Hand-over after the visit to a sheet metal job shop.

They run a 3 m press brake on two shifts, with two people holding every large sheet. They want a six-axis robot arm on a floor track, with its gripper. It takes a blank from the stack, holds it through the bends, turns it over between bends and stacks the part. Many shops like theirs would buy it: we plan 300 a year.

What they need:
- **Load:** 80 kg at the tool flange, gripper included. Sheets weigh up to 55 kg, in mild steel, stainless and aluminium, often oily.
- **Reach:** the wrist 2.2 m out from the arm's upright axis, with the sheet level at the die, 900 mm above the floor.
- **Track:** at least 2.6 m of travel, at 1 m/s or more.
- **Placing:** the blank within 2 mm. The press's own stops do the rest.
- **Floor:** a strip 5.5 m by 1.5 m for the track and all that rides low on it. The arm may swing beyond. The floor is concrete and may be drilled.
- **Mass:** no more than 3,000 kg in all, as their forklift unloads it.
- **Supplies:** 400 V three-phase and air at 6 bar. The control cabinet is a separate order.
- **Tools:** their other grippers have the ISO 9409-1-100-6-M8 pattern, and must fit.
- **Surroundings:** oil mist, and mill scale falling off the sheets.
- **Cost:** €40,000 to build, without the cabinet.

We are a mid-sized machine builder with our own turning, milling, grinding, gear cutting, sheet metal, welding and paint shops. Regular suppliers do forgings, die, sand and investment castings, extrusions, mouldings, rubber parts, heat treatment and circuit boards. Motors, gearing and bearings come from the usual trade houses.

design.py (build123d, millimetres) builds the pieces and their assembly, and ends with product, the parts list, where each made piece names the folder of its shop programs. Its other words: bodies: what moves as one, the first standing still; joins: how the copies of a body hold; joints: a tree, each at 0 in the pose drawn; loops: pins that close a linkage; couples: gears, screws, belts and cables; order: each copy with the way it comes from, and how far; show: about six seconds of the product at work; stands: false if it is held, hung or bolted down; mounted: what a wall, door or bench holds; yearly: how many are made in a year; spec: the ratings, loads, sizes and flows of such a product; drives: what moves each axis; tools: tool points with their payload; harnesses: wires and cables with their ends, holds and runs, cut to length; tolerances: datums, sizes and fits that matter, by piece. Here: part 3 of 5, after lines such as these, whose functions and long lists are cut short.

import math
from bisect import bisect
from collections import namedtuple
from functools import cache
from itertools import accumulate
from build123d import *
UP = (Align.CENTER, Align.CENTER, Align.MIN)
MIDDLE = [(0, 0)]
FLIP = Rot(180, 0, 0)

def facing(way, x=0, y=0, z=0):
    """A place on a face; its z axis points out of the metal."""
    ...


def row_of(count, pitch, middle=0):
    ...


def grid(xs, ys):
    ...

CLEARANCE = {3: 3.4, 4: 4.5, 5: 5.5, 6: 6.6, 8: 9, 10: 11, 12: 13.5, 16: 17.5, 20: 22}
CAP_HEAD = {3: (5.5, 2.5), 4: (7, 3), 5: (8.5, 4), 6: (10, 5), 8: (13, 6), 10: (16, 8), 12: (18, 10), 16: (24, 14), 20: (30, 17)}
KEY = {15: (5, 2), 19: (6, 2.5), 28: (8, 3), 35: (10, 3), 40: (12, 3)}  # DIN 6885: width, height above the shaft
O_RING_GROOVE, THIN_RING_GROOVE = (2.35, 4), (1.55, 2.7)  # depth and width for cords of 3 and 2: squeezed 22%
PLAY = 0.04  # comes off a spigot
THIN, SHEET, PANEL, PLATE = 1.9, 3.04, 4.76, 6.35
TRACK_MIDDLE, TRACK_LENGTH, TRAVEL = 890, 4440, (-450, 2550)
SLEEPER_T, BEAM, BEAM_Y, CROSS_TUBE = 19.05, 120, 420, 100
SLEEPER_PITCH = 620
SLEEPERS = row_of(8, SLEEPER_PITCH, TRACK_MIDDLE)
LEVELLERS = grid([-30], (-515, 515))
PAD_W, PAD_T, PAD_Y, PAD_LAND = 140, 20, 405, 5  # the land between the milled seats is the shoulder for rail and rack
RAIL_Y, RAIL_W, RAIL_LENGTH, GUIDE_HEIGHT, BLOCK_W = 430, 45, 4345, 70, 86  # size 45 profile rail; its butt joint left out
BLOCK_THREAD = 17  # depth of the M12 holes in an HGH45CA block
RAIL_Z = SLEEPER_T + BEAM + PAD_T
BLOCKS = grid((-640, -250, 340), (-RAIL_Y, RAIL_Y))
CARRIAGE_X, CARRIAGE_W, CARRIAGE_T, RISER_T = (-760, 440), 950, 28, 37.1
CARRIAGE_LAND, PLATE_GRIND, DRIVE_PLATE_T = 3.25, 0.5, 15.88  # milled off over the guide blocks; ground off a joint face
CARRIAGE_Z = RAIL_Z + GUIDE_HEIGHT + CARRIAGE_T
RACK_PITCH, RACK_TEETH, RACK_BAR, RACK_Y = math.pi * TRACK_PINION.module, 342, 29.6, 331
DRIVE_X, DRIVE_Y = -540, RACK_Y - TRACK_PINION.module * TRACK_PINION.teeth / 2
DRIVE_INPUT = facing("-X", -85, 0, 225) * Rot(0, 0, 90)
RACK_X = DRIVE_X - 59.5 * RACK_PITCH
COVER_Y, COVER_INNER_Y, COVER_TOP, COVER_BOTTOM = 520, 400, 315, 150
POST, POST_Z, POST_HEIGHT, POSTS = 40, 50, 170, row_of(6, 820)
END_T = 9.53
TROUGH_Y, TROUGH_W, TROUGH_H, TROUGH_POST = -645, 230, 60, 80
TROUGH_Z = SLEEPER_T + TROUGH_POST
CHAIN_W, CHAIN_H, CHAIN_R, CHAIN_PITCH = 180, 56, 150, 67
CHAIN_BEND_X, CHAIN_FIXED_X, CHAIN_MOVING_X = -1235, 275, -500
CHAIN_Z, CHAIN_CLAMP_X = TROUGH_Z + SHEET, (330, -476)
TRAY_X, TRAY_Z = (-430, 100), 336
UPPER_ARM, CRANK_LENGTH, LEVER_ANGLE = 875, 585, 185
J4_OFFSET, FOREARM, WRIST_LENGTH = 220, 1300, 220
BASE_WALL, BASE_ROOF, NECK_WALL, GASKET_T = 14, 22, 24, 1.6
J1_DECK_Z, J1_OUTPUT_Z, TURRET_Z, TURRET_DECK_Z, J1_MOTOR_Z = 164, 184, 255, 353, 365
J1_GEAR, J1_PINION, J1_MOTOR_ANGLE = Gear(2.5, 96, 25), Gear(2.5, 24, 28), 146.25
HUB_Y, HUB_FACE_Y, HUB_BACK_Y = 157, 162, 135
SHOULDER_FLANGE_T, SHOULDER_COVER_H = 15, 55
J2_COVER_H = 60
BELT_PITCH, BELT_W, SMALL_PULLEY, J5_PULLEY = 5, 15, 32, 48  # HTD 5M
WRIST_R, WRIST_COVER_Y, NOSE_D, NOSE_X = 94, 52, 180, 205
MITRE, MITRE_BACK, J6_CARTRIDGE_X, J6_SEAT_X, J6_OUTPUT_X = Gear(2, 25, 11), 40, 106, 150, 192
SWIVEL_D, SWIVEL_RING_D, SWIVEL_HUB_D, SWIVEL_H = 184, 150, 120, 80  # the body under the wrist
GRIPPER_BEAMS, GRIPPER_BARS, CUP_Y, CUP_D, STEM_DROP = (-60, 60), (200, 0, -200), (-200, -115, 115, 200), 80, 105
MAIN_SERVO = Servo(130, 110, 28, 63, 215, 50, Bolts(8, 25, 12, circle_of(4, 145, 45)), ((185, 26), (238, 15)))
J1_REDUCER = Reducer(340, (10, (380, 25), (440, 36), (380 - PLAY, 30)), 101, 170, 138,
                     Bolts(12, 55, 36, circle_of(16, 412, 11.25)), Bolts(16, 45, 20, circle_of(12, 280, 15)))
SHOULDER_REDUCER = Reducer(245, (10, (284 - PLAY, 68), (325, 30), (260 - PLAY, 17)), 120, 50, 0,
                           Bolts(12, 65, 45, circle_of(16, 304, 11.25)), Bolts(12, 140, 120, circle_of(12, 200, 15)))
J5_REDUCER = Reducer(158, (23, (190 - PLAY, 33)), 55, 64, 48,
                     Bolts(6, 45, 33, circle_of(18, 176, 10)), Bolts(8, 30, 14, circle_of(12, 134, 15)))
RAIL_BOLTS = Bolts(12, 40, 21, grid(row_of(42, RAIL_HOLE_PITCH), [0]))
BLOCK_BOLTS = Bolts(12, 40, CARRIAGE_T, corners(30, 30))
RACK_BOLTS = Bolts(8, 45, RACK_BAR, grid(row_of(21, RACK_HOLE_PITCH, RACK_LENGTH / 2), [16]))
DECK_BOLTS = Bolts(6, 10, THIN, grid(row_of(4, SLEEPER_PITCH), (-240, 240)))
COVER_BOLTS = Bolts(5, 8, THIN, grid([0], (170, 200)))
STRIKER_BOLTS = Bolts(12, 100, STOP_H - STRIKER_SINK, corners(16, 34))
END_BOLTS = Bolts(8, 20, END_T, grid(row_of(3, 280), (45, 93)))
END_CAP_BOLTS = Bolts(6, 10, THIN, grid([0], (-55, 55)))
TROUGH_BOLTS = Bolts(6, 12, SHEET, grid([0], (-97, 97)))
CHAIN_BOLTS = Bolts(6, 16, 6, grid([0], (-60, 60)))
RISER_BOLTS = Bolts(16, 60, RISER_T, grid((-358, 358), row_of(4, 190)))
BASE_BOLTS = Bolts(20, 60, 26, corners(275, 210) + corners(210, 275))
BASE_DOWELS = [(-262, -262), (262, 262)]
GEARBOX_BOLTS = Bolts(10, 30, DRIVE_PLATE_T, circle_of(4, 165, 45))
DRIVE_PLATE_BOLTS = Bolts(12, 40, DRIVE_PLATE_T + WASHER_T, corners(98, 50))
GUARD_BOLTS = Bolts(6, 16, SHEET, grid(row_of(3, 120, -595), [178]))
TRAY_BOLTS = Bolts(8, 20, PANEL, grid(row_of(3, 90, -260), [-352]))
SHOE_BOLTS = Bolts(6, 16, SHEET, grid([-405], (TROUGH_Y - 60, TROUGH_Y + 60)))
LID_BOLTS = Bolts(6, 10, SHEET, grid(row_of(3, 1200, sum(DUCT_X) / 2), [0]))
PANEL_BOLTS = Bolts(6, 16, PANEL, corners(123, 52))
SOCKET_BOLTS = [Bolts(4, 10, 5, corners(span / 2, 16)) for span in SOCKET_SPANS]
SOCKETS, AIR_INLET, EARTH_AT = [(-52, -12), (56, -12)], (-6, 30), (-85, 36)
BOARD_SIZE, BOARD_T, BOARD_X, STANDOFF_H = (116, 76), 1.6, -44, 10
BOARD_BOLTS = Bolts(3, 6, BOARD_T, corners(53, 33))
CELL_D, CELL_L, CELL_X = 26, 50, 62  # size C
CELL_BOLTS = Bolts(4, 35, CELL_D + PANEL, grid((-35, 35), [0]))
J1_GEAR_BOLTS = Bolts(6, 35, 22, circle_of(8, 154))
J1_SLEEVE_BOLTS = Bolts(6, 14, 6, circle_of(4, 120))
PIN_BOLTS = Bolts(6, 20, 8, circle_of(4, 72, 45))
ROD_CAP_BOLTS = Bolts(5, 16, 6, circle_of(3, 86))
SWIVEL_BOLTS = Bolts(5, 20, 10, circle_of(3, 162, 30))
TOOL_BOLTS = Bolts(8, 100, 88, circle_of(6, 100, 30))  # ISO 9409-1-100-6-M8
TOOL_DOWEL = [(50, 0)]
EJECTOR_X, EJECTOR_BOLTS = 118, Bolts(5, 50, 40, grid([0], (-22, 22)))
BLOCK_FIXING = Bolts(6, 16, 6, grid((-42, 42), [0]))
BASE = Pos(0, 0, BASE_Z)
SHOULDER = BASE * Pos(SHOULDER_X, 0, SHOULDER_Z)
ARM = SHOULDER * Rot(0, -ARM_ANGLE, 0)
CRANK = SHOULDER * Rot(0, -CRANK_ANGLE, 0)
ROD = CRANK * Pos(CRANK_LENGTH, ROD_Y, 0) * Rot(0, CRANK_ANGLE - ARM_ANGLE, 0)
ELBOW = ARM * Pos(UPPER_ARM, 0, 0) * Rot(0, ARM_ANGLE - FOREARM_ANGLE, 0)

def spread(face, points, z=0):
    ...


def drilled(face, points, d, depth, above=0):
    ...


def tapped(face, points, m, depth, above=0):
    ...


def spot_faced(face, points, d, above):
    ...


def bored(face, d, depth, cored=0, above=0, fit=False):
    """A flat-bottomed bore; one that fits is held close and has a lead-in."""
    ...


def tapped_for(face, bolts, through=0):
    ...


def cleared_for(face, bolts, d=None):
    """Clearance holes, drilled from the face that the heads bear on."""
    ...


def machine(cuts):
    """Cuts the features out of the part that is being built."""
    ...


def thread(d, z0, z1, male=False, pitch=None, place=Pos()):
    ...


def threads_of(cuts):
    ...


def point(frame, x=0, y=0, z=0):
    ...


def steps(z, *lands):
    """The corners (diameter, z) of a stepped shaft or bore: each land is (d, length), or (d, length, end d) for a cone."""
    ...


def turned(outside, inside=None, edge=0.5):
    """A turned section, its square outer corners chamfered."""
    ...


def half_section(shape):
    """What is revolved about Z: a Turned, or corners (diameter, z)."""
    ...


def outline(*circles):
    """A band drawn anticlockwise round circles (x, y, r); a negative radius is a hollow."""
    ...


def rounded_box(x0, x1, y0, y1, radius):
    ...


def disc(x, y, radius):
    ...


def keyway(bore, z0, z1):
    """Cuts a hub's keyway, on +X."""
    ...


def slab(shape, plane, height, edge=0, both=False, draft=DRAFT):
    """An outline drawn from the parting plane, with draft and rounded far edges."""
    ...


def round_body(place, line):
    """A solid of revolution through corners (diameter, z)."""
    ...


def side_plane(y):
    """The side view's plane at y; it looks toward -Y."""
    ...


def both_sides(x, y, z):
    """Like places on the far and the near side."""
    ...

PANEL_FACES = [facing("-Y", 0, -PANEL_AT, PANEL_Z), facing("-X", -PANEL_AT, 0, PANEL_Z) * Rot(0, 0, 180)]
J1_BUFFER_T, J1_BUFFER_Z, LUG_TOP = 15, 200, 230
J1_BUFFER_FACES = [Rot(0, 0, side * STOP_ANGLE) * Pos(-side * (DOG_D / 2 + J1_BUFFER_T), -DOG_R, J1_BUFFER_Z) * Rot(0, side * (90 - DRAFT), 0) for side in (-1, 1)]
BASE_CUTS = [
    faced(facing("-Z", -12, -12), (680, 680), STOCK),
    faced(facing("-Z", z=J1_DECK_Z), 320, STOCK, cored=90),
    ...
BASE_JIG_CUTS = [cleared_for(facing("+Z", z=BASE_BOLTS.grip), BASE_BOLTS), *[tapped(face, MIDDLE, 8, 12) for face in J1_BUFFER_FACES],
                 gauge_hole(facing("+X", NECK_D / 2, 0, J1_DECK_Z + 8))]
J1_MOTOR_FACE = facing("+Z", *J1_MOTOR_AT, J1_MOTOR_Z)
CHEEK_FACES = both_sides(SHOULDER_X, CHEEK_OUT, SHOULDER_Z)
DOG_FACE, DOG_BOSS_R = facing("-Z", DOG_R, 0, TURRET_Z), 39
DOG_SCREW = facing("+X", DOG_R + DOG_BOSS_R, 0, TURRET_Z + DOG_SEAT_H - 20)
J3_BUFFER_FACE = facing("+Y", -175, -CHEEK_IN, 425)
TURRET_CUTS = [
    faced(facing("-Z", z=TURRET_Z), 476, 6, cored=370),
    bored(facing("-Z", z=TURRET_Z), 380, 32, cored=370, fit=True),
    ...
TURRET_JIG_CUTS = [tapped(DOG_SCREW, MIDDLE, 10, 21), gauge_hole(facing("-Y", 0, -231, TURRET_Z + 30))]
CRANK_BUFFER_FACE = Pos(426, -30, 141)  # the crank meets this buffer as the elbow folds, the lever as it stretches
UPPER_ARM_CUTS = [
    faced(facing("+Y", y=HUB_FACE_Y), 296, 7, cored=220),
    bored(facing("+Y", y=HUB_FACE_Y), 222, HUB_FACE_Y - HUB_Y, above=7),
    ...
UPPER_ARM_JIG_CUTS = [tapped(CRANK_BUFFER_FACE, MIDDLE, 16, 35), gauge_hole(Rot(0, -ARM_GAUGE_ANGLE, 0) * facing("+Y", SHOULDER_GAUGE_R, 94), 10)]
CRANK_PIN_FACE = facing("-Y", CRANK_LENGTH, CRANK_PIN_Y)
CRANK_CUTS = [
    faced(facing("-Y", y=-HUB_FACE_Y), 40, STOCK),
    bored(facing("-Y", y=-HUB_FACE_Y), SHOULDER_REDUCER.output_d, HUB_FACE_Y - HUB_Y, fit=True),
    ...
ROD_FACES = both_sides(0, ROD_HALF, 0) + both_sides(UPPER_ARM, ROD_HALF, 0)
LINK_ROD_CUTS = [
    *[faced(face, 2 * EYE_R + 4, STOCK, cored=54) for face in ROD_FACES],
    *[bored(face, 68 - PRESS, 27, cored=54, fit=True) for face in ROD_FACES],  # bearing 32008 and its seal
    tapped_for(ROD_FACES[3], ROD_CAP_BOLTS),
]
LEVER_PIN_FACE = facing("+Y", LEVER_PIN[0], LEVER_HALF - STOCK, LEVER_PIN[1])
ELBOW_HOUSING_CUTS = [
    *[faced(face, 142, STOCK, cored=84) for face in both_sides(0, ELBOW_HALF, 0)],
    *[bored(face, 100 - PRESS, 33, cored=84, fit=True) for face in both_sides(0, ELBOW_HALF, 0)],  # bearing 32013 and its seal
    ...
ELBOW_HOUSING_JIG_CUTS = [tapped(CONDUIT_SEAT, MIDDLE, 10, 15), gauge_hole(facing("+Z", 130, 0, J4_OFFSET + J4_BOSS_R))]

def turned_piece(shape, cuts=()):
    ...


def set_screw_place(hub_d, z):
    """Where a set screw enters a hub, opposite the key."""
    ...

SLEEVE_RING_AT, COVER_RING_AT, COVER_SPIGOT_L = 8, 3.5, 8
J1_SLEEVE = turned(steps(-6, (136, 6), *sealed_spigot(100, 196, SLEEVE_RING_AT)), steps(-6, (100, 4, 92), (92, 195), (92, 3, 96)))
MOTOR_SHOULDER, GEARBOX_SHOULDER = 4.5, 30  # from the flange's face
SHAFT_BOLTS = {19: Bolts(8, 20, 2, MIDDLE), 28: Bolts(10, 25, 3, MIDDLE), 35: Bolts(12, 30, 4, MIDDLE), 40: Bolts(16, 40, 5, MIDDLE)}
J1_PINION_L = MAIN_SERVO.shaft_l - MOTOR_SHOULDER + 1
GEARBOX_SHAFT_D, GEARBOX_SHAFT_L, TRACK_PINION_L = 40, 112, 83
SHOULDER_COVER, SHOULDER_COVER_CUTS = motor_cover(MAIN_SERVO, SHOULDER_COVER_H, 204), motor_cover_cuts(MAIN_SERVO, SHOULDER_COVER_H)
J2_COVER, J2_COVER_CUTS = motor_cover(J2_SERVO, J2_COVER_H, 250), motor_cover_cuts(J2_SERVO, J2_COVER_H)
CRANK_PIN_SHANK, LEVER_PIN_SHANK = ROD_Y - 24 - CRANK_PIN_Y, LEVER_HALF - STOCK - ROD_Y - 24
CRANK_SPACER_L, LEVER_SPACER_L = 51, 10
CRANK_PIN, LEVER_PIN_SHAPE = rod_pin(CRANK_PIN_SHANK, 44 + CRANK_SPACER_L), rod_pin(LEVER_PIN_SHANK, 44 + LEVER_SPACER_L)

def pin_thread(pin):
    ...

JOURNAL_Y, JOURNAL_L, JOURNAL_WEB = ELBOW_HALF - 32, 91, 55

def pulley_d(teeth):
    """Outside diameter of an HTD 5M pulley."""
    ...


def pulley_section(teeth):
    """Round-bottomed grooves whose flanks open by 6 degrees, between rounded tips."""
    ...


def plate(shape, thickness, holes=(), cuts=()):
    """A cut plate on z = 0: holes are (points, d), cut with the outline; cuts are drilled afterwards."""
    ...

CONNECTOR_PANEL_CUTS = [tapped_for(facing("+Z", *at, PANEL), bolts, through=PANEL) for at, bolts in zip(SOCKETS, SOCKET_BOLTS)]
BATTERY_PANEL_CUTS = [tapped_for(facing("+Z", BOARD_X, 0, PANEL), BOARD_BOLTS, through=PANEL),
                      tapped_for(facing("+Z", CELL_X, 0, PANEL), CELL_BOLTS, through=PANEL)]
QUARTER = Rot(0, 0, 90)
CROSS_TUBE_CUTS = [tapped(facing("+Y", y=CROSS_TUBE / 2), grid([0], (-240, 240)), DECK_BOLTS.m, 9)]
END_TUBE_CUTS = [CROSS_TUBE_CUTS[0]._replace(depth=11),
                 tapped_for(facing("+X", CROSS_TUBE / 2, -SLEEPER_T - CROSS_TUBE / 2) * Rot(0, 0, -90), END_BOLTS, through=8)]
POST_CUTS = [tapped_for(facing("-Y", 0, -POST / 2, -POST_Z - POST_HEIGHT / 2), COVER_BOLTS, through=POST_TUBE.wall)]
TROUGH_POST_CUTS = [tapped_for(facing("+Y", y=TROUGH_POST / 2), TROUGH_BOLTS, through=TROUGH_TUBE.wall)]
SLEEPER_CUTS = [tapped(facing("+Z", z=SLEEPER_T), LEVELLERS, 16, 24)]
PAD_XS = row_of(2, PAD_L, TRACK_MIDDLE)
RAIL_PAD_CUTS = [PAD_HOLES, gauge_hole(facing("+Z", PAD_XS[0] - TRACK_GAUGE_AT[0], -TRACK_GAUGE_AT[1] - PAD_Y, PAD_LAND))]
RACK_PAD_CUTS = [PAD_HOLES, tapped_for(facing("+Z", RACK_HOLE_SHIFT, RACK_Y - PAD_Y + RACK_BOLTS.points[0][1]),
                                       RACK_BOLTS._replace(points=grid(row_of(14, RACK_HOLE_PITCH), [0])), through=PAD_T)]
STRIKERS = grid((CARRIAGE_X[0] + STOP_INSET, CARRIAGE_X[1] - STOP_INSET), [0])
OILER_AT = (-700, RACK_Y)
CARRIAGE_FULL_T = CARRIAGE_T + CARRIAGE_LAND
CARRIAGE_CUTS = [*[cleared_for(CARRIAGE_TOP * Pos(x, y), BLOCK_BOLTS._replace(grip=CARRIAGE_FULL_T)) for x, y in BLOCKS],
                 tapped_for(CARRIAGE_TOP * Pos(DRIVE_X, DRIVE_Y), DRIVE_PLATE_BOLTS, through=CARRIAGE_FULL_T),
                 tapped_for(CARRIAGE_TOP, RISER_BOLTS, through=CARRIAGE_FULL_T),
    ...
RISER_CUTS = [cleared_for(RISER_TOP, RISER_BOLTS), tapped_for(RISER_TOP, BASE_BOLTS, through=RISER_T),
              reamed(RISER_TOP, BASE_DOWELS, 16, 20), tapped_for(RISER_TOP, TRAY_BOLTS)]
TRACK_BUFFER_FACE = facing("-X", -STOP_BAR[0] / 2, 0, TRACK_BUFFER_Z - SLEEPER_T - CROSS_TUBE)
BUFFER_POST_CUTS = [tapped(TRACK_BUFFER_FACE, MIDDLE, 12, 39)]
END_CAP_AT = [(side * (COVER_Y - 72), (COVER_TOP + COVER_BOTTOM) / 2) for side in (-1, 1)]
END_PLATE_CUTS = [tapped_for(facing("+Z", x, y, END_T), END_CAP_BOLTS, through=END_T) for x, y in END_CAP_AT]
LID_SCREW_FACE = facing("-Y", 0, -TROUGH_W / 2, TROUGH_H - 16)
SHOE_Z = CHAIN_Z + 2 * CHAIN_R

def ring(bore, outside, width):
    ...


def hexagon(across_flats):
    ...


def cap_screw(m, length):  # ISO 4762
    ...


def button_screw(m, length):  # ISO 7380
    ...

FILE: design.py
def make_shaft_key():  # DIN 6885 A 5x5x14
    with BuildPart() as key:
        with BuildSketch(Plane.XY.offset(-3)):
            SlotOverall(14, 5)
        extrude(amount=5)
    return key.part


def make_standoff():
    with BuildPart() as standoff:
        extrude(hexagon(5.5), amount=STANDOFF_H)
        extrude(disc(0, 0, 1.5), amount=-4.5)
        extrude(Plane.XY.offset(STANDOFF_H) * disc(0, 0, 1.5), amount=-7, mode=Mode.SUBTRACT)
    return standoff.part


def taper_bearing(bore, outside, width, inner):
    """Cone with its rollers, or cup; the cup's back face is z = 0."""
    small, large = bore + 0.5 * (outside - bore), bore + 0.85 * (outside - bore)
    if inner:
        return turned_piece(turned(steps(1, (small, width - 4, large), (small, 3)), steps(1, (bore, width - 1))))
    return turned_piece(turned(steps(0, (outside, width - 3)), steps(0, (small + 0.06, 1), (small + 0.06, width - 4, large + 0.06))))


def lip_seal(shaft, outside, width):  # DIN 3760, with its press allowance
    return turned_piece(turned(steps(0, (outside + 0.3, width)),
                               steps(0, (outside - 8, 2), (shaft + 6, 2, shaft - 0.1), (shaft - 0.1, 1), (shaft + 4, width - 5)), edge=0))


def o_ring(bore, cord):
    with BuildPart() as seal:
        Torus((bore + cord) / 2, cord / 2)
    return seal.part


def buffer(d, height, m, stud):
    return turned_piece(turned(steps(-stud, (m, stud), (d, height - 4), (d, 4, d - 8)), edge=0))


# ======== Bought units

def socket_places(servo):
    """Mouths of the power and the encoder socket. On the wrist motors they are angled, to lie along the case."""
    return [facing(servo.plug_way, servo.flange / 2 + 9, 0, z) * Pos(0, 0, 15) for z, d in servo.sockets]


def rotor_lands(servo, grow=0):
    """Front journal, magnets, brake disc, rear journal and encoder disc."""
    journal, lands = servo.shaft_d + 6 + grow / 10, (20, servo.body_l - 62, 14, 5, 28, 2)
    sizes = (journal, 0.56 * servo.flange + grow, journal, 0.6 * servo.flange + grow, journal, 0.4 * servo.flange + grow)
    return [(d, length + grow * (1 if k % 2 else -1 if k else -0.5)) for k, (d, length) in enumerate(zip(sizes, lands))]


def servo_case(servo):
    """Flange, stator housing with brake, and encoder cap; the flange's face is z = 0."""
    notch = servo.bolts.points[0][0] - CAP_HEAD[servo.bolts.m][0] / 2 - 2
    with BuildPart() as case:
        with BuildSketch():
            RectangleRounded(servo.flange, servo.flange, 8)
            with Locations(*servo.bolts.points):
                Circle(CLEARANCE[servo.bolts.m] / 2, mode=Mode.SUBTRACT)
        extrude(amount=servo.bolts.grip)
        with BuildSketch(Plane.XY.offset(servo.bolts.grip)):
            RectangleRounded(servo.flange - 2, 2 * notch, 6)
            RectangleRounded(2 * notch, servo.flange - 2, 6)
        extrude(amount=servo.body_l - servo.bolts.grip)
        revolve(half_section(turned(steps(servo.body_l - 5, (0.85 * servo.flange, servo.cap_l + 5)), edge=4)), Axis.Z)
        extrude(disc(0, 0, (servo.spigot - PLAY) / 2), amount=-4)
        for place, (z, d) in zip(socket_places(servo), servo.sockets):
            with Locations((servo.flange / 2 - 4, 0, z)):
                Box(16, d + 3, d + 3)
            add(round_body(place, steps(-22, (d, 22))))
        add(round_body(Pos(), steps(-4, (servo.shaft_d + 6.1, 4), *rotor_lands(servo, 1))), mode=Mode.SUBTRACT)
    return case.part


def shaft_end_hole(d, length):
    return tapped_for(facing("-Z", z=-length), SHAFT_BOLTS[d])


def shaft_end(d, length, key_length):
    """Adds a keyed shaft with a tapped end, which hangs from z = 0."""
    width, height = KEY[d]
    revolve(half_section(turned(steps(-length, (d - 0.02, length + 1)))), Axis.Z)
    with Locations((0, 0, 2 - length)):
        Box(d / 2 + height, width - 0.02, key_length, align=(Align.MIN, Align.CENTER, Align.MIN))
    machine([shaft_end_hole(d, length)])


def servo_rotor(servo):
    with BuildPart() as rotor:
        add(round_body(Pos(), steps(-MOTOR_SHOULDER, (servo.shaft_d + 6, MOTOR_SHOULDER), *rotor_lands(servo))))
        shaft_end(servo.shaft_d, servo.shaft_l, servo.shaft_l - 12)
    return rotor.part


def flange_of(reducer):
    """Where the case's bolt flange begins and ends, from the output face."""
    line = steps(*reducer.case)
    return [z for d, z in line if d == max(line)[0]]


def o_ring_z(reducer):
    return flange_of(reducer)[1] + 8


def carrier_line(reducer, gap=0):
    d, start = reducer.output_d - PLAY + gap, reducer.case[0]
    return steps(0, (d, start + 8 - gap / 2), (d + 6, 12 + gap), (d, reducer.length - start - 20 - gap / 2))


def reducer_case(reducer, o_ring_groove=False):
    """The ring gear; the unit's output face is z = 0 and its input lies toward +Z."""
    line = steps(*reducer.case)
    with BuildPart() as case:
        revolve(half_section(turned(line)), Axis.Z)
        add(round_body(Pos(), [*carrier_line(reducer, 0.1)[:-1], (reducer.output_d - PLAY + 0.1, line[-1][1])]), mode=Mode.SUBTRACT)
        with Locations(*spread(Pos(0, 0, flange_of(reducer)[0]), reducer.case_bolts.points)):
            Cylinder(CLEARANCE[reducer.case_bolts.m] / 2, 40, align=UP, mode=Mode.SUBTRACT)
        if o_ring_groove:
            with Locations((0, 0, o_ring_z(reducer) - O_RING_GROOVE[1] / 2)):
                add(ring(line[-1][0] + PLAY - 2 * O_RING_GROOVE[0], line[-1][0] + 2, O_RING_GROOVE[1]), mode=Mode.SUBTRACT)
    return case.part


def carrier_cuts(reducer):
    bolts = reducer.output_bolts
    return [cleared_for(FLIP, bolts) if reducer is SHOULDER_REDUCER else tapped_for(FLIP, bolts)]


def input_from(reducer):
    """Where the input sleeve or gear begins, from the output face."""
    return reducer.length - 35 if reducer.bore else 15


def reducer_carrier(reducer, through_shaft=False):
    room = steps(input_from(reducer) - 0.05, (reducer.input_d + 6.1, 8.1), (reducer.input_d + 0.06, 110))
    with BuildPart() as carrier:
        revolve(half_section(turned(carrier_line(reducer))), Axis.Z)
        add(round_body(Pos(), room), mode=Mode.SUBTRACT)
        if reducer.bore:
            Cylinder((reducer.input_d + 0.06 if through_shaft else reducer.bore) / 2, reducer.length, align=UP, mode=Mode.SUBTRACT)
        machine(carrier_cuts(reducer))
    return carrier.part


def hollow_input(reducer, top, bolts, through_shaft=False):
    """The sleeve that a centre gear or pulley is screwed to; a strain wave unit's runs through to the output face."""
    collar, d = input_from(reducer), reducer.input_d - PLAY
    start, nose = (1, [(d, collar - 1)]) if through_shaft else (collar, [])
    sleeve = turned(steps(start, *nose, (reducer.input_d + 6, 8), (d, top - collar - 8)), steps(start, (reducer.bore, top - start)))
    return turned_piece(sleeve, [tapped_for(facing("+Z", z=top), bolts)])


def keyed_input(reducer, top, bore, depth):
    """The input gear, bored for a keyed shaft."""
    start = input_from(reducer)
    with BuildPart() as gear:
        revolve(half_section(turned(steps(start, (reducer.input_d + 6, 8), (reducer.input_d - PLAY, top - start - 9), (bore + 6, 1)),
                                    steps(start, (0, top - start - depth), (bore, depth)), edge=0)), Axis.Z)
        keyway(bore, top - depth, top)
    return gear.part


J1_INPUT_TOP, J4_INPUT_TOP, J5_INPUT_TOP = 121, 76, 78
GEARBOX_CUTS = [tapped_for(FLIP, GEARBOX_BOLTS), tapped_for(DRIVE_INPUT, MAIN_SERVO.bolts)]


def make_track_gearbox():
    with BuildPart() as case:
        extrude(rounded_box(-71, 71, -71, 71, 8), amount=150)
        extrude(Plane.XY.offset(150) * rounded_box(-85, 65, -66, 66, 2), amount=141)
        extrude(disc(0, 0, (130 - PLAY) / 2), amount=-14)
        add(round_body(Pos(), steps(-14, (50.1, 33.95), (80.1, 60.1), (50.1, 130))), mode=Mode.SUBTRACT)
        add(round_body(DRIVE_INPUT, steps(-110.05, (46.1, 60), (52.1, 8.1), (46.1, 42))), mode=Mode.SUBTRACT)
        machine(GEARBOX_CUTS)
    return case.part


def make_gearbox_output():
    with BuildPart() as shaft:
        add(round_body(Pos(), steps(-GEARBOX_SHOULDER, (50, GEARBOX_SHOULDER + 20), (80, 60), (50, 121.9))))
        shaft_end(GEARBOX_SHAFT_D, GEARBOX_SHAFT_L, 70)
    return shaft.part


def make_gearbox_input():
    with BuildPart() as hub:
        revolve(half_section(turned(steps(-110, (46, 60), (52, 8), (46, 32)), steps(-110, (0, 45), (MAIN_SERVO.shaft_d, 55)), edge=0)), Axis.Z)
        keyway(MAIN_SERVO.shaft_d, -65, -10)
    return hub.part


GEARBOX_CUTS.append(bored(DRIVE_INPUT, MAIN_SERVO.spigot, 6, fit=True))
PULLEY_SCREW = {bore: set_screw_place(bore + 16, 23.5) for bore in (15, 19)}


def flanged_pulley(bore):
    d, teeth = pulley_d(SMALL_PULLEY), pulley_section(SMALL_PULLEY)
    with BuildPart() as pulley:
        revolve(half_section(turned(steps(-1, (bore + 5, 1), (d + 5, 1), (d - 8, 17), (d + 5, 1), (bore + 16, 8)), edge=0)), Axis.Z)
        extrude(Plane.XY.offset(1) * teeth, amount=17, dir=(0, 0, 1))
        Cylinder(bore / 2, 60, mode=Mode.SUBTRACT)
        keyway(bore, -1, 27)
        machine([tapped(PULLEY_SCREW[bore], MIDDLE, 4, 9)])
    return pulley.part


def timing_belt(distance, teeth):  # from the motor's axis along X; its teeth left off
    small, large = pulley_d(SMALL_PULLEY) / 2, pulley_d(teeth) / 2
    with BuildPart() as belt:
        with BuildSketch():
            add(outline((0, 0, small + 1.8), (distance, 0, large + 1.8)))
            add(outline((0, 0, small), (distance, 0, large)), mode=Mode.SUBTRACT)
        extrude(amount=BELT_W)
    return belt.part


MITRE_SCREW = set_screw_place(31, 34.5)


def make_mitre_gear():
    """Its cone's apex is the origin; straight flanks."""
    pitch_r = MITRE.module * MITRE.teeth / 2
    cone = pitch_r * math.sqrt(2)
    gap = [(-2.6, -0.75), (0, -1.7), (3, -3.15 + 0.1), (3, 3.15 - 0.1), (0, 1.7), (-2.6, 0.75)]
    with BuildPart() as space:
        for f in (0.55, 1.1):
            with BuildSketch(Plane((pitch_r * f, 0, pitch_r * f), x_dir=(1, 0, -1), z_dir=(1, 0, 1))):
                Polygon(*[(u * f, v * f) for u, v in gap], align=None)
        loft(ruled=True)
    tip, toe = MITRE.module / math.sqrt(2), 1 - MITRE.width / cone
    blank = [(15, 20), (30, 20), (2 * toe * (pitch_r + tip), toe * (pitch_r - tip)), (2 * (pitch_r + tip), pitch_r - tip),
             (42, 29), (31, 29), (31, MITRE_BACK - 1), (20, MITRE_BACK - 1), (20, MITRE_BACK), (15, MITRE_BACK)]
    with BuildPart() as gear:
        revolve(half_section(blank), Axis.Z)
        with PolarLocations(0, MITRE.teeth):
            add(space.part, mode=Mode.SUBTRACT)
        keyway(15, 19, MITRE_BACK)
        machine([tapped(MITRE_SCREW, MIDDLE, 4, 9)])
    return gear.part


def rail_section(gap=0):
    side = [(22.5, 0), (22.5, 14), (17, 19), (17, 24), (22.5, 29), (22.5, 35), (19.5, 38 + gap)]
    with BuildSketch(Plane.YZ) as shape:
        Polygon(*[(y + gap, z) for y, z in side], *[(-y - gap, z) for y, z in side[::-1]], align=None)
    return shape.sketch


def make_guide_rail():
    with BuildPart() as rail:
        extrude(rail_section(), amount=RAIL_LENGTH / 2, both=True)
        machine([spot_faced(facing("+Z", z=RAIL_BOLTS.grip), RAIL_BOLTS.points, 20, 18), cleared_for(facing("+Z", z=RAIL_BOLTS.grip), RAIL_BOLTS, 14)])
    return rail.part


GUIDE_BLOCK_CUTS = [tapped(facing("+Z", z=GUIDE_HEIGHT), BLOCK_BOLTS.points, BLOCK_BOLTS.m, BLOCK_THREAD)]


def make_rack_oiler():
    """Cartridge, M16 nipple, and the feed tube whose brush sweeps the teeth; the bristles left off."""
    reach = CARRIAGE_Z - RAIL_Z - RACK_BAR - 1
    return turned_piece(turned(steps(-reach, (13, 14), (8, reach - 28), (16, 14), (22, 10), (50, 62))))


def make_guide_block():
    with BuildPart() as block:
        with Locations((0, 0, 9.5)):
            Box(139, BLOCK_W, GUIDE_HEIGHT - 9.5, align=UP)
        with Locations((78, 0, 9.5)):
            Box(17, BLOCK_W - 2, GUIDE_HEIGHT - 11.5, align=UP)  # oil cartridge
        extrude(rail_section(0.05), amount=90, both=True, mode=Mode.SUBTRACT)
        machine(GUIDE_BLOCK_CUTS)
    return block.part


CHAIN_LOWER, CHAIN_UPPER = CHAIN_FIXED_X - CHAIN_BEND_X, CHAIN_MOVING_X - CHAIN_BEND_X
CHAIN_LENGTH, CHAIN_SPLIT_Z = CHAIN_LOWER + math.pi * CHAIN_R + CHAIN_UPPER, 50 - CHAIN_R


def along_chain(s):
    """The place at s from the fixed end, about the bend's centre."""
    turn = min(max(s - CHAIN_LOWER, 0), math.pi * CHAIN_R)
    return Rot(0, math.degrees(turn / CHAIN_R), 0) * Pos(CHAIN_LOWER + turn - s, 0, -CHAIN_R)


@cache
def energy_chain():
    """Two bands of side links with their cross bars, as it lies; the links' pivots left out."""
    links = [along_chain(s) for s in row_of(int(CHAIN_LENGTH / CHAIN_PITCH) - 1, CHAIN_PITCH, CHAIN_LENGTH / 2)]
    with BuildPart() as chain:
        with BuildSketch(side_plane(CHAIN_W / 2), side_plane(10 - CHAIN_W / 2)):
            with BuildLine():
                Line((CHAIN_LOWER, -CHAIN_R), (0, -CHAIN_R))
                CenterArc((0, 0), CHAIN_R, 90, 180)
                Line((0, CHAIN_R), (CHAIN_UPPER, CHAIN_R))
            trace(line_width=CHAIN_H)
            with Locations(*[tuple(point(link, CHAIN_PITCH / 2)[::2]) for link in links]):
                Circle(7, mode=Mode.SUBTRACT)
        extrude(amount=10, dir=(0, -1, 0))
        with Locations(*[link * Pos(0, 0, side * (CHAIN_H / 2 - 4)) for link in links for side in (-1, 1)]):
            Box(30, CHAIN_W - 10, 5)
        foot = plate(rounded_box(-20, 20, -CHAIN_W / 2 + 5, CHAIN_W / 2 - 5, 2), CHAIN_BOLTS.grip, [(CHAIN_BOLTS.points, 7)])
        add([foot.moved(Pos(x - 20, 0, z - CHAIN_H / 2)) for x, z in ((CHAIN_LOWER, -CHAIN_R), (CHAIN_UPPER, CHAIN_R))])
    return chain.part


def chain_run(keep):
    """The run that lies in the trough, or the one that goes with the carriage; the bend's rolling left out."""
    with BuildPart() as part:
        add(energy_chain())
        split(bisect_by=Plane.XY.offset(CHAIN_SPLIT_Z), keep=keep)
    return part.part


SOCKET_H = 28


def bulkhead_socket(span, bolts):
    half = span / 2
    with BuildPart() as socket:
        add(plate(rounded_box(-half - 5, half + 5, -21.5, 21.5, 4), bolts.grip, [(bolts.points, 4.5)]))
        extrude(rounded_box(5 - half, half - 5, -21.5, 21.5, 4), amount=SOCKET_H)
        extrude(rounded_box(9.5 - half, half - 9.5, -17, 17, 2), amount=-14)
    return socket.part


EARTH_COLLAR_H = 8


def make_earth_stud():
    """Collar, room for a ring terminal, and the nut that it comes with."""
    with BuildPart() as stud:
        add(round_body(Pos(), steps(0, (16, EARTH_COLLAR_H), (8, 11))))
        extrude(Plane.XY.offset(EARTH_COLLAR_H + 1.2) * hexagon(13), amount=8)
    return stud.part


def make_air_coupling():
    with BuildPart() as coupling:
        extrude(hexagon(20), amount=6)
        add(round_body(Pos(), steps(-20, (16, 20), (17, 22))))
        Cylinder(3, 60, mode=Mode.SUBTRACT)
    return coupling.part


MEDIA_H, MEDIA_PORTS = 48, (13, -13)
LEVER_PORT_ANGLES, FOREARM_PORT_ANGLES = (-70, -70), (45, -5)


def media_ports(angles):
    return [Rot(0, 0, angle) * facing("+X", 42, y, 30) for angle, y in zip(angles, MEDIA_PORTS)]


def media_block(angles):
    """A bulkhead that turns one air line and one M12 signal line through 90 degrees; its outlets swivel."""
    with BuildPart() as block:
        add(plate(rounded_box(-52, 52, -31, 31, 12), BLOCK_FIXING.grip, [(BLOCK_FIXING.points, 6.6)]))
        add(slab(rounded_box(-32, 32, -30, 30, 10), Plane.XY, MEDIA_H, 6))
        for y, port in zip(MEDIA_PORTS, media_ports(angles)):
            add(round_body(port, steps(-22, (15, 22))))
            add(round_body(facing("-Z", 0, y), steps(0, (15, 6))))
    return block.part


SWIVEL_TOP = WRIST_LENGTH - NOSE_X
SWIVEL_SEAT = facing("-Z", z=SWIVEL_TOP)
SWIVEL_INLETS = [Pos(-26, 104, SWIVEL_TOP + 1) * Rot(0, -50, 0), facing("+Z", 40, 124, SWIVEL_TOP + 8)]  # air, signals
SWIVEL_OUTLETS = [facing("+Y", x, 80, 10 - SWIVEL_H) for x in (12, -12)]
SWIVEL_FOOT = 20  # of the hub, below the ring


def swivel_hub_line(gap=0):
    return steps(-SWIVEL_H, (SWIVEL_HUB_D + gap, SWIVEL_FOOT + 4 - gap / 2), (SWIVEL_HUB_D + 12 + gap, 50 + gap), (SWIVEL_HUB_D + gap, 6))


def make_swivel_ring():
    with BuildPart() as stator:
        add(round_body(SWIVEL_SEAT, steps(0, (SWIVEL_D, SWIVEL_BOLTS.grip), (SWIVEL_RING_D, SWIVEL_TOP + SWIVEL_H - SWIVEL_FOOT - SWIVEL_BOLTS.grip))))
        extrude(Plane.XY.offset(SWIVEL_TOP - 1) * rounded_box(-22, 54, 50, 135, 6), amount=-30)
        add([round_body(port, steps(-20, (15, 20))) for port in SWIVEL_INLETS])
        add(round_body(Pos(), swivel_hub_line(0.1)), mode=Mode.SUBTRACT)
        add(round_body(SWIVEL_SEAT, steps(0, (129, SWIVEL_TOP + 1))), mode=Mode.SUBTRACT)
        heads = SWIVEL_SEAT * Pos(0, 0, SWIVEL_BOLTS.grip)
        machine([spot_faced(heads, SWIVEL_BOLTS.points, 10, 25), cleared_for(heads, SWIVEL_BOLTS)])
    return stator.part


def make_swivel_hub():  # ISO 9409-1-100-6-M8 on both faces
    with BuildPart() as rotor:
        add([round_body(Pos(), swivel_hub_line()), round_body(Pos(), steps(0, (63 - PLAY, 5)))])
        add([round_body(port, steps(-25, (15, 25))) for port in SWIVEL_OUTLETS])
        add(round_body(Pos(), steps(-SWIVEL_H, (63, 6), (45, SWIVEL_H))), mode=Mode.SUBTRACT)
        machine([cleared_for(QUARTER, TOOL_BOLTS), *[drilled(QUARTER * face, TOOL_DOWEL, 8.2, 10) for face in (Pos(), facing("-Z", z=-SWIVEL_H))]])
    return rotor.part


EJECTOR_SIZE = (56, 90, 40)
EJECTOR_AIR, EJECTOR_SIGNAL, EJECTOR_VACUUM = facing("+Y", -12, 55, 24), facing("+Y", 12, 55, 24), [facing("+X", 38, y, 20) for y in (-30, 30)]


def make_ejector():
    length, width, height = EJECTOR_SIZE
    with BuildPart() as ejector:
        add(plate(rounded_box(-length / 2, length / 2, -width / 2, width / 2, 4), height, [(EJECTOR_BOLTS.points, 5.5)]))
        with Locations(*spread(Pos(0, 0, height), grid((-16, 16), [0]))):
            Box(18, 60, 16, align=UP)
        add([round_body(port, steps(-11, (12, 11))) for port in (EJECTOR_AIR, EJECTOR_SIGNAL, *EJECTOR_VACUUM)])
    return ejector.part


STEM_TOP, FITTING_H, FITTING_PORT = 42, 18, 20


def make_cup_stem():  # drawn rigid at full length
    """A sprung level compensator M16, G1/4 below and G1/8 above; its collar bears on z = 0."""
    with BuildPart() as stem:
        add(round_body(Pos(), steps(-STEM_DROP - 10, (13.2, 10), (22, 14), (18, 52), (16, STEM_DROP - 66 + STEM_TOP))))
        extrude(hexagon(24), amount=-8)
        add(round_body(Pos(), steps(-STEM_DROP - 10, (5, STEM_DROP + STEM_TOP), (9.7, 10))), mode=Mode.SUBTRACT)
    return stem.part


def push_in_fitting(tee):
    with BuildPart() as fitting:
        add(round_body(Pos(), steps(-7, (9.7, 7), (12, FITTING_H))))
        extrude(hexagon(14), amount=6)
        add(round_body(facing("+X", z=FITTING_H), steps(-FITTING_PORT, (14, FITTING_PORT + (FITTING_PORT if tee else 8)))))
    return fitting.part

def make_slot_nut():
    with BuildPart() as slot_nut:
        with BuildSketch(Plane.YZ):
            side = [(4.3, -12.5), (9.5, -7.3), (9.5, -4.5), (3.9, -4.5), (3.9, -1)]
            Polygon(*side, *[(-y, z) for y, z in side[::-1]], align=None)
        extrude(amount=11, both=True)
        Cylinder(3, 30, mode=Mode.SUBTRACT)
    return slot_nut.part


def make_suction_cup():
    return turned_piece(turned(steps(-32, (CUP_D, 2), (CUP_D, 12, 48), (48, 4, 58), (58, 4, 44), (26, 10)),
                               steps(-32, (CUP_D - 4, 11, 42), (6, 10), (13.2, 11)), edge=0))


def make_brush_grommet():  # its bristles, which close round the cables, left off
    return turned_piece(turned(steps(-16, (92.1, 16), (102, 2)), steps(-16, (87, 18))))


def make_battery():
    with BuildPart() as pack:
        with BuildSketch():
            SlotOverall(2 * CELL_D + 1, CELL_D)
        extrude(amount=CELL_L / 2, both=True)
    return pack.part


def hexagon_spacer(length):
    with BuildPart() as spacer:
        extrude(hexagon(17), amount=length)
        with Locations((0, 0, 0), (0, 0, length)):
            Cylinder(5, 36, mode=Mode.SUBTRACT)
    return spacer.part


CLAMP_WALL = 4


def cable_clamp(bore, reach):
    """A lined clamp round Z on an M10 stud that ends reach along X."""
    with BuildPart() as clamp:
        Cylinder(bore / 2 + CLAMP_WALL, 18)
        add(round_body(facing("+X"), steps(0, (10, reach))))
        Cylinder(bore / 2, 18, mode=Mode.SUBTRACT)
    return clamp.part


# ======== The parts list: what each piece is, where its copies stand, and which body carries them

PIECES, PLACES, BODIES, SCREWS = {}, {}, {"track": []}, {}
ORANGE, DEEP_ORANGE, BLACK, DARK_GREY = "#f5981d paint", "#e8681a paint", "black paint", "#3c3a40 paint"
IRON, STEEL, CAST_ALUMINIUM, ALUMINIUM = "ductile iron", "mild steel S235", "aluminium A356", "aluminium 6061-T6"
SHAFT_STEEL, GEAR_STEEL = "alloy steel 42CrMo4", "case-hardening steel 16MnCr5"


def listed(name, entry, bodies):
    PIECES[name], PLACES[name] = {key: value for key, value in entry.items() if value}, []
    for body, places in bodies.items():
        for place in places if isinstance(places, list) else [places]:
            PLACES[name].append(place)
            BODIES.setdefault(body.replace("_", " "), []).append(f"{name}-{len(PLACES[name])}")


def made(name, material, finish, cuts=(), threads=(), **bodies):
    listed(name, {"folder": name.lower().replace(" ", "_"), "material": material, "finish": finish, "threads": threads_of(cuts) + list(threads)}, bodies)


def bought(name, what, finish=None, grams=None, threads=None, material=None, **bodies):
    listed(name, {"bought": what, "finish": finish, "grams": grams, "threads": threads, "material": material}, bodies)


def screwed(name, bolts, button=False, finish="blackened steel", **faces):
    """A pattern of screws on each of the tapped faces."""
    SCREWS[name] = button_screw if button else cap_screw, bolts
    heads = {body: [p for f in (on if isinstance(on, list) else [on]) for p in spread(f, bolts.points, bolts.grip)] for body, on in faces.items()}
    bought(name, f"{'ISO7380' if button else 'ISO4762'} M{bolts.m}x{bolts.length}", finish, **heads)


def each(frames, *places):
    return [frame * place for frame in (frames if isinstance(frames, list) else [frames]) for place in places]


def up(z):
    return Pos(0, 0, z)


def pinion_on(name, shoulder, length, shaft_d, washer, body, recess=0):
    """A pinion against a shaft's shoulder, with its end washer and screw."""
    made(name, GEAR_STEEL, "steel", **{body: shoulder * up(-length)})
    seat = shoulder * up(recess - length) * FLIP
    bought(f"{name} washer", f"large washer {washer}, for M{SHAFT_BOLTS[shaft_d].m}", "steel", material=STEEL, **{body: seat})
    screwed(f"{name} screw", SHAFT_BOLTS[shaft_d], **{body: seat})


def shaft_threads(d, length):
    return threads_of([shaft_end_hole(d, length)])


# Track bed
HALF_TURN = Rot(0, 0, 180)
TRACK_ENDS = each(Pos(TRACK_MIDDLE, 0, 0), Pos(), HALF_TURN)
RAILS = [Pos(TRACK_MIDDLE, y, RAIL_Z) for y in (-RAIL_Y, RAIL_Y)]
END_PLATES = each(TRACK_ENDS, facing("+X", TRACK_LENGTH / 2))
END_CAPS = [p for end in END_PLATES for p in spread(end, END_CAP_AT, END_T)]
DECKS = each(TRACK_ENDS, Pos(-2 * SLEEPER_PITCH, 0, SLEEPER_T + CROSS_TUBE))
TROUGH = Pos(0, TROUGH_Y, TROUGH_Z)
CHAIN_ENDS = [Pos(CHAIN_FIXED_X - 20, TROUGH_Y, CHAIN_Z), Pos(CHAIN_MOVING_X - 20, TROUGH_Y, SHOE_Z)]
made("Sleeper", STEEL, DARK_GREY, SLEEPER_CUTS, track=[Pos(x, 0, 0) for x in SLEEPERS])
made("Track beam", STEEL, DARK_GREY, track=[facing("+X", TRACK_MIDDLE, y, SLEEPER_T + BEAM / 2) for y in (-BEAM_Y, BEAM_Y)])
made("Cross tube", STEEL, DARK_GREY, CROSS_TUBE_CUTS, track=[facing("-Y", x, 0, SLEEPER_T + CROSS_TUBE / 2) for x in SLEEPERS[1:-1]])
made("End tube", STEEL, DARK_GREY, END_TUBE_CUTS, track=each(TRACK_ENDS, facing("-Y", (TRACK_LENGTH - CROSS_TUBE) / 2, 0, SLEEPER_T + CROSS_TUBE / 2)))
made("Rail pad", STEEL, DARK_GREY, RAIL_PAD_CUTS, track=[Pos(x, -PAD_Y, RAIL_Z) * HALF_TURN for x in PAD_XS])
made("Rack pad", STEEL, DARK_GREY, RACK_PAD_CUTS, track=[Pos(x, PAD_Y, RAIL_Z) for x in PAD_XS])
made("Cover post", STEEL, DARK_GREY, POST_CUTS, track=each(TRACK_ENDS, *[Pos(x, POST / 2 - COVER_Y, POST_Z + POST_HEIGHT / 2) for x in POSTS]))
made("Trough post", STEEL, DARK_GREY, TROUGH_POST_CUTS, track=[facing("-Y", x, TROUGH_Y, SLEEPER_T + TROUGH_POST / 2) for x in SLEEPERS[:7]])
made("Buffer post", STEEL, DARK_GREY, BUFFER_POST_CUTS, track=each(TRACK_ENDS, Pos((TRACK_LENGTH - CROSS_TUBE) / 2, 0, SLEEPER_T + CROSS_TUBE)))
bought("Levelling screw", "ISO4017 M16x40", track=[p for x in SLEEPERS for p in spread(Pos(x, 0, 40), LEVELLERS)])
bought("Guide rail", f"profile rail HGR45, size 45, {RAIL_LENGTH} long", "steel", 43500, track=RAILS)
screwed("Rail screw", RAIL_BOLTS, track=RAILS)
made("Rack", "steel C45", "steel", track=Pos(RACK_X, RACK_Y, RAIL_Z))
screwed("Rack screw", RACK_BOLTS, track=PLACES["Rack"])
made("Deck sheet", STEEL, BLACK, track=DECKS)
screwed("Deck screw", DECK_BOLTS, button=True, track=DECKS)
made("End plate", STEEL, BLACK, END_PLATE_CUTS, track=END_PLATES)
screwed("End plate screw", END_BOLTS, track=END_PLATES)
bought("Track buffer", "polyurethane buffer 100 x 100, M12 stud", "black rubber", 700, [thread(12, 0, -35, male=True)],
       track=each(PLACES["Buffer post"], TRACK_BUFFER_FACE))
made("Rail cover", STEEL, ORANGE, track=TRACK_ENDS)
screwed("Rail cover screw", COVER_BOLTS, button=True, finish=ORANGE, track=each(TRACK_ENDS, *[facing("-Y", x, -COVER_Y) for x in POSTS]))
made("Cover end cap", STEEL, ORANGE, track=END_CAPS)
screwed("End cap screw", END_CAP_BOLTS, button=True, finish=ORANGE, track=END_CAPS)
made("Chain trough", STEEL, DARK_GREY, track=TROUGH)
made("Cable duct", STEEL, DARK_GREY, track=TROUGH)
bought("Lid nut", "CLINCH M6", track=spread(TROUGH * LID_SCREW_FACE * FLIP, LID_BOLTS.points, SHEET))
screwed("Trough screw", TROUGH_BOLTS, button=True, track=[TROUGH * Pos(x, 0, 0) for x in SLEEPERS[:7]])
made("Duct lid", STEEL, "#554a52 paint", track=TROUGH)
screwed("Lid screw", LID_BOLTS, button=True, track=TROUGH * LID_SCREW_FACE)
CHAIN = "energy chain 42 x 160 inside, R150, pitch 67, with end brackets"
CHAIN_BEND = Pos(CHAIN_BEND_X, TROUGH_Y, CHAIN_Z + CHAIN_H / 2 + CHAIN_R)
bought("Chain lower run", CHAIN, "black plastic", 4300, track=CHAIN_BEND)
bought("Chain upper run", CHAIN, "black plastic", 3200, carriage=CHAIN_BEND)
screwed("Chain screw", CHAIN_BOLTS, button=True, track=CHAIN_ENDS[0], carriage=CHAIN_ENDS[1])
bought("Chain nut", "ISO4032 M6", track=spread(CHAIN_ENDS[0] * FLIP, CHAIN_BOLTS.points, SHEET), carriage=spread(CHAIN_ENDS[1] * FLIP, CHAIN_BOLTS.points, SHEET))

# Carriage
DRIVE_SEAT = Pos(DRIVE_X, DRIVE_Y, CARRIAGE_Z)
DRIVE = DRIVE_SEAT * up(DRIVE_PLATE_T)
GEARBOX = "right-angle planetary gearbox, size 142, 10:1, 450 N m"
bought("Guide block", "profile rail block HGH45CA/E2, size 45, with oil cartridge", "steel", 2850, threads_of(GUIDE_BLOCK_CUTS), carriage=spread(up(RAIL_Z), BLOCKS))
made("Carriage plate", STEEL, ORANGE, CARRIAGE_CUTS, carriage=up(CARRIAGE_Z - CARRIAGE_T))
made("Striker", STEEL, DARK_GREY, carriage=each(spread(up(CARRIAGE_Z - CARRIAGE_FULL_T), STRIKERS), FLIP))
screwed("Striker screw", STRIKER_BOLTS, carriage=PLACES["Striker"])
screwed("Block screw", BLOCK_BOLTS, finish=ORANGE, carriage=spread(up(RAIL_Z + GUIDE_HEIGHT), BLOCKS))
made("Riser plate", STEEL, ORANGE, RISER_CUTS, carriage=up(CARRIAGE_Z))
screwed("Riser screw", RISER_BOLTS, finish=ORANGE, carriage=up(CARRIAGE_Z))
bought("Track gearbox", GEARBOX, "blackened steel", 19000, threads_of(GEARBOX_CUTS), carriage=DRIVE)
bought("Track gearbox output", GEARBOX, "steel", 4000, shaft_threads(GEARBOX_SHAFT_D, GEARBOX_SHAFT_L), track_pinion=DRIVE)
bought("Track gearbox input", GEARBOX, "steel", 1000, track_rotor=DRIVE * DRIVE_INPUT)
screwed("Gearbox screw", GEARBOX_BOLTS, carriage=DRIVE * FLIP)
made("Drive plate", STEEL, ORANGE, carriage=DRIVE_SEAT)
bought("Drive plate washer", "ISO7089 M12", carriage=spread(DRIVE, DRIVE_PLATE_BOLTS.points))
screwed("Drive plate screw", DRIVE_PLATE_BOLTS, carriage=DRIVE_SEAT)
bought("Rack oiler", "single-point lubricator 60 ml, gas-driven, with M16 nipple, feed tube and brush", "#d8d8d8 plastic", 140, [thread(16, 0, -14, male=True)],
       carriage=Pos(*OILER_AT, CARRIAGE_Z))
pinion_on("Track pinion", DRIVE * up(-GEARBOX_SHOULDER), TRACK_PINION_L, GEARBOX_SHAFT_D, "DIN 440 R", "track_pinion")
made("Motor guard", STEEL, DEEP_ORANGE, carriage=Pos())
screwed("Guard screw", GUARD_BOLTS, button=True, carriage=up(CARRIAGE_Z))
made("Cable tray", STEEL, BLACK, carriage=Pos())
made("Tray end", STEEL, BLACK, carriage=facing("+X", TRAY_X[1] - 8, 0, TRAY_Z))
screwed("Tray screw", TRAY_BOLTS, carriage=BASE)
made("Chain shoe", STEEL, BLACK, carriage=QUARTER)
screwed("Shoe screw", SHOE_BOLTS, button=True, carriage=up(TRAY_Z))
bought("Shoe nut", "ISO4032 M6", carriage=each(spread(up(TRAY_Z - PANEL), SHOE_BOLTS.points), FLIP))

# Base
CONNECTOR_PANEL, BATTERY_PANEL = each(each(BASE, *PANEL_FACES), up(GASKET_T))
BOARD_SEAT, CELL_SEAT = (BATTERY_PANEL * Pos(x, 0, 0) * FLIP for x in (BOARD_X, CELL_X))
made("Base", IRON, ORANGE, BASE_CUTS + BASE_JIG_CUTS, carriage=BASE)
bought("Base dowel", "ISO2338 16x40", carriage=BASE * Pos(*BASE_DOWELS[0], -20))
bought("Diamond pin", "hardened and ground dowel pin 16 x 40, relieved as DIN 6321 C", "steel", 50, carriage=BASE * Pos(*BASE_DOWELS[1], -20) * Rot(0, 0, 45))
screwed("Base screw", BASE_BOLTS, carriage=BASE)
bought("Stop buffer", "polyurethane buffer 50 x 48 on a steel core, M16 stud", "black rubber", 380, [thread(16, 0, -20, male=True)],
       turret=BASE * J3_BUFFER_FACE, upper_arm=ARM * CRANK_BUFFER_FACE)
bought("J1 buffer", f"polyurethane buffer 40 x {J1_BUFFER_T}, M8 stud", "black rubber", 45, [thread(8, 0, -10, male=True)], carriage=each(BASE, *J1_BUFFER_FACES))
made("Panel gasket", "rubber NBR", "black rubber", carriage=each(BASE, *PANEL_FACES))
made("Connector panel", STEEL, ORANGE, CONNECTOR_PANEL_CUTS, carriage=CONNECTOR_PANEL)
made("Battery panel", STEEL, ORANGE, BATTERY_PANEL_CUTS, carriage=BATTERY_PANEL)
screwed("Panel screw", PANEL_BOLTS, finish=ORANGE, carriage=[CONNECTOR_PANEL, BATTERY_PANEL])
for kind, size, place, fixing in zip(("Power", "Signal"), (16, 10), spread(CONNECTOR_PANEL, SOCKETS, PANEL), SOCKET_BOLTS):
    bought(f"{kind} socket", f"heavy-duty socket, bulkhead housing size {size} B, coded modular insert, 500 V", "aluminium", 160 + 10 * size, carriage=place)
    screwed(f"{kind} socket screw", fixing, carriage=place)
bought("Earth stud", "earthing weld stud M8 with collar and lock nut", "zinc steel", 22, material=STEEL,
       track=Pos(SLEEPERS[-1] + 30, TROUGH_Y - 55, SLEEPER_T), carriage=CONNECTOR_PANEL * Pos(*EARTH_AT, PANEL))
bought("Air coupling", "push-in bulkhead union 8 mm, M16", "nickel", 45, [thread(16, 0, -20, male=True)], carriage=spread(CONNECTOR_PANEL, [AIR_INLET], PANEL))
bought("Air coupling nut", "ISO4035 M16", carriage=CONNECTOR_PANEL * Pos(*AIR_INLET) * FLIP)
bought("Board standoff", "hexagon spacer M3 x 10, male-female", "brass", 2, [thread(3, 0, -4.5, male=True), thread(3, STANDOFF_H, STANDOFF_H - 7)],
       carriage=spread(BOARD_SEAT, BOARD_BOLTS.points))
made("Encoder board", "FR4", "green plastic", carriage=BOARD_SEAT * up(STANDOFF_H))
screwed("Board screw", BOARD_BOLTS, carriage=BOARD_SEAT * up(STANDOFF_H))
bought("Back-up battery", "encoder back-up pack, two primary cells ER26500, 3.6 V 17 Ah, with protection and leads", "#1d6fd0 plastic", 110,
       carriage=CELL_SEAT * facing("+Y", z=CELL_D / 2))
bought("Cell spacer", f"spacer sleeve 4.3 x 8 x {CELL_D}", "zinc steel", 7, carriage=spread(CELL_SEAT, CELL_BOLTS.points))
made("Cell clamp", STEEL, "zinc steel", carriage=CELL_SEAT * up(CELL_D))
screwed("Cell clamp screw", CELL_BOLTS, carriage=CELL_SEAT)


def reducer_unit(name, what, reducer, grams, case, carrier, input_gear):
    bought(f"{name} reducer case", what, "#d9861c paint" if reducer in (J1_REDUCER, SHOULDER_REDUCER, J5_REDUCER) else "blackened steel", grams[0], **case)
    bought(f"{name} reducer output", what, "steel", grams[1], threads_of(carrier_cuts(reducer)), **carrier)
    bought(f"{name} reducer input", what, "steel", grams[2], **input_gear)


def input_threads(top, bolts):
    return threads_of([tapped_for(facing("+Z", z=top), bolts)])


def seal(name, shaft, outside, width, **bodies):
    bought(name, f"radial shaft seal {shaft}x{outside}x{width}", "black rubber", material="rubber NBR", **bodies)


# J1 and the shoulder
J1 = BASE * up(J1_OUTPUT_Z)
J1_SHAFT = BASE * J1_MOTOR_FACE * Rot(0, 0, 360 / J1_GEAR.teeth)
J2, J3 = each(SHOULDER, *both_sides(0, HUB_Y, 0))
J2_INPUT, J3_INPUT = J2 * Rot(0, 0, 135), J3 * Rot(0, 0, -90)
J2_COVER_AT, J3_COVER_AT = each([J2_INPUT, J3_INPUT], up(flange_of(SHOULDER_REDUCER)[1]))
J2_MOTOR, J3_MOTOR = J2_COVER_AT * up(J2_COVER_H), J3_COVER_AT * up(SHOULDER_COVER_H)
SHOULDER_GEARING = "cycloidal reducer RV-320E, 185:1, with angular-contact main bearings"
ARM_MOTOR = "AC servo motor 4.4 kW 400 V, 28.4 N m, 1500 rpm (3000 at most), with 50 N m brake and multi-turn absolute encoder"
MAIN_MOTOR = "AC servo motor 5 kW 400 V, 15.9 N m, 3000 rpm, with 20 N m brake and multi-turn absolute encoder"
made("Turret", IRON, ORANGE, TURRET_CUTS + TURRET_JIG_CUTS, turret=BASE)
reducer_unit("J1", "hollow cycloidal reducer RV-320C, 35.6:1, with angular-contact main bearings", J1_REDUCER, (28000, 48500, 3000),
             {"turret": J1}, {"carriage": J1}, {"J1_gear": J1, "threads": input_threads(J1_INPUT_TOP, J1_GEAR_BOLTS)})
bought("J1 O-ring", "ORING 375.3x3", turret=J1 * up(o_ring_z(J1_REDUCER)))
screwed("J1 case screw", J1_REDUCER.case_bolts, finish=ORANGE, turret=BASE * facing("-Z", z=TURRET_Z))
screwed("J1 output screw", J1_REDUCER.output_bolts, carriage=J1 * FLIP)
made("J1 centre gear", GEAR_STEEL, "steel", J1_gear=J1 * up(J1_INPUT_TOP - 3))
screwed("J1 gear screw", J1_GEAR_BOLTS, J1_gear=J1 * up(J1_INPUT_TOP))
pinion_on("J1 pinion", J1_SHAFT * up(-MOTOR_SHOULDER), J1_PINION_L, MAIN_SERVO.shaft_d, "DIN 440 R", "J1_rotor")
made("J1 cable sleeve", STEEL, "blackened steel", carriage=BASE * up(J1_DECK_Z))
bought("J1 sleeve O-ring", "ORING 96.9x2", carriage=BASE * up(J1_DECK_Z + SLEEVE_RING_AT))
bought("J1 face O-ring", "ORING 144x3", carriage=J1 * up(-O_RING_GROOVE[0] / 2))
screwed("J1 sleeve screw", J1_SLEEVE_BOLTS, carriage=BASE * facing("-Z", z=J1_DECK_Z))
seal("J1 seal", 100, 120, 10, turret=BASE * up(TURRET_DECK_Z - 10))
bought("Brush grommet", "split brush grommet for a 92 mm hole", "black plastic", 35, carriage=BASE * up(J1_SLEEVE.outside[-1][1] + J1_DECK_Z))
made("J1 stop dog", STEEL, ORANGE, turret=BASE * DOG_FACE)
bought("Dog screw", "ISO4026 M10x20", turret=BASE * DOG_SCREW)
bought("Main motor", MAIN_MOTOR, BLACK, 14000, carriage=DRIVE * DRIVE_INPUT, turret=[BASE * J1_MOTOR_FACE * QUARTER, J3_MOTOR])
bought("Main motor rotor", MAIN_MOTOR, "steel", 4500, shaft_threads(MAIN_SERVO.shaft_d, MAIN_SERVO.shaft_l),
       track_rotor=DRIVE * DRIVE_INPUT, J1_rotor=J1_SHAFT, J3_rotor=J3_MOTOR)
bought("J2 motor", ARM_MOTOR, BLACK, 17000, turret=J2_MOTOR)
bought("J2 motor rotor", ARM_MOTOR, "steel", 6500, J2_rotor=J2_MOTOR)
reducer_unit("Shoulder", SHOULDER_GEARING, SHOULDER_REDUCER, (14500, 28500, 1300),
             {"turret": [J3, J2]}, {"crank": CRANK * facing("-Y", y=-HUB_Y), "upper_arm": ARM * facing("+Y", y=HUB_Y)}, {"J3_rotor": J3_INPUT})
bought("J2 reducer input", SHOULDER_GEARING, "steel", 1300, J2_rotor=J2_INPUT)
bought("Shoulder O-ring", "ORING 255.3x3", turret=each([J2, J3], up(o_ring_z(SHOULDER_REDUCER))))
screwed("Shoulder output screw", SHOULDER_REDUCER.output_bolts, crank=PLACES["Shoulder reducer output"][0], upper_arm=PLACES["Shoulder reducer output"][1])
made("Shoulder cover", IRON, ORANGE, SHOULDER_COVER_CUTS, turret=J3_COVER_AT)
made("J2 cover", IRON, ORANGE, J2_COVER_CUTS, turret=J2_COVER_AT)
screwed("Shoulder case screw", SHOULDER_REDUCER.case_bolts, finish=ORANGE, turret=each(BASE, *CHEEK_FACES))

# Upper arm, linkage and elbow pivot
ROD_BEARINGS = each(ROD, *both_sides(0, 5, 0), *both_sides(UPPER_ARM, 5, 0))
ELBOW_BEARINGS = each(ELBOW, *both_sides(0, JOURNAL_Y - 1, 0))
JOURNALS = each(ARM, *both_sides(UPPER_ARM, JOURNAL_Y, 0))
CRANK_PIN_AT, LEVER_PIN_AT = CRANK * CRANK_PIN_FACE * FLIP, ELBOW * LEVER_PIN_FACE * FLIP
made("Upper arm", IRON, ORANGE, UPPER_ARM_CUTS + UPPER_ARM_JIG_CUTS, upper_arm=ARM)
made("Crank", IRON, ORANGE, CRANK_CUTS, crank=CRANK)
made("Link rod", IRON, ORANGE, LINK_ROD_CUTS, rod=ROD)
made("Elbow housing", IRON, ORANGE, ELBOW_HOUSING_CUTS + ELBOW_HOUSING_JIG_CUTS, elbow=ELBOW)
bought("Rod bearing cup", "tapered roller bearing 32008, 40x68x19", "steel", 95, rod=ROD_BEARINGS)
bought("Rod bearing cone", "tapered roller bearing 32008, 40x68x19", "steel", 180, crank=ROD_BEARINGS[:2], elbow=ROD_BEARINGS[2:])
seal("Rod seal", 50, 68, 7, rod=each(ROD_BEARINGS, up(20)))
made("Crank pin", SHAFT_STEEL, ORANGE, threads=[pin_thread(CRANK_PIN)], crank=CRANK_PIN_AT)
made("Lever pin", SHAFT_STEEL, ORANGE, threads=[pin_thread(LEVER_PIN_SHAPE)], elbow=LEVER_PIN_AT)
screwed("Pin screw", PIN_BOLTS, button=True, finish=ORANGE, crank=CRANK * CRANK_PIN_FACE, elbow=ELBOW * LEVER_PIN_FACE)
made("Crank spacer", SHAFT_STEEL, "blackened steel", crank=CRANK_PIN_AT * up(CRANK_PIN_SHANK + 48))
made("Lever spacer", SHAFT_STEEL, "blackened steel", elbow=LEVER_PIN_AT * up(LEVER_PIN_SHANK + 48))
bought("Pin lock nut", "self-locking shaft nut KM7, M35x1.5", "blackened steel", 65, [thread(35, 0, 8, pitch=1.5)],
       crank=PLACES["Crank spacer"][0] * up(CRANK_SPACER_L), elbow=PLACES["Lever spacer"][0] * up(LEVER_SPACER_L))
made("Rod cap", ALUMINIUM, ORANGE, rod=ROD * ROD_FACES[3])
screwed("Rod cap screw", ROD_CAP_BOLTS, button=True, finish=ORANGE, rod=ROD * ROD_FACES[3])
bought("Elbow bearing cup", "tapered roller bearing 32013, 65x100x23", "steel", 210, elbow=ELBOW_BEARINGS)
bought("Elbow bearing cone", "tapered roller bearing 32013, 65x100x23", "steel", 420, upper_arm=ELBOW_BEARINGS)
seal("Elbow seal", 80, 100, 8, elbow=each(ELBOW_BEARINGS, up(25)))
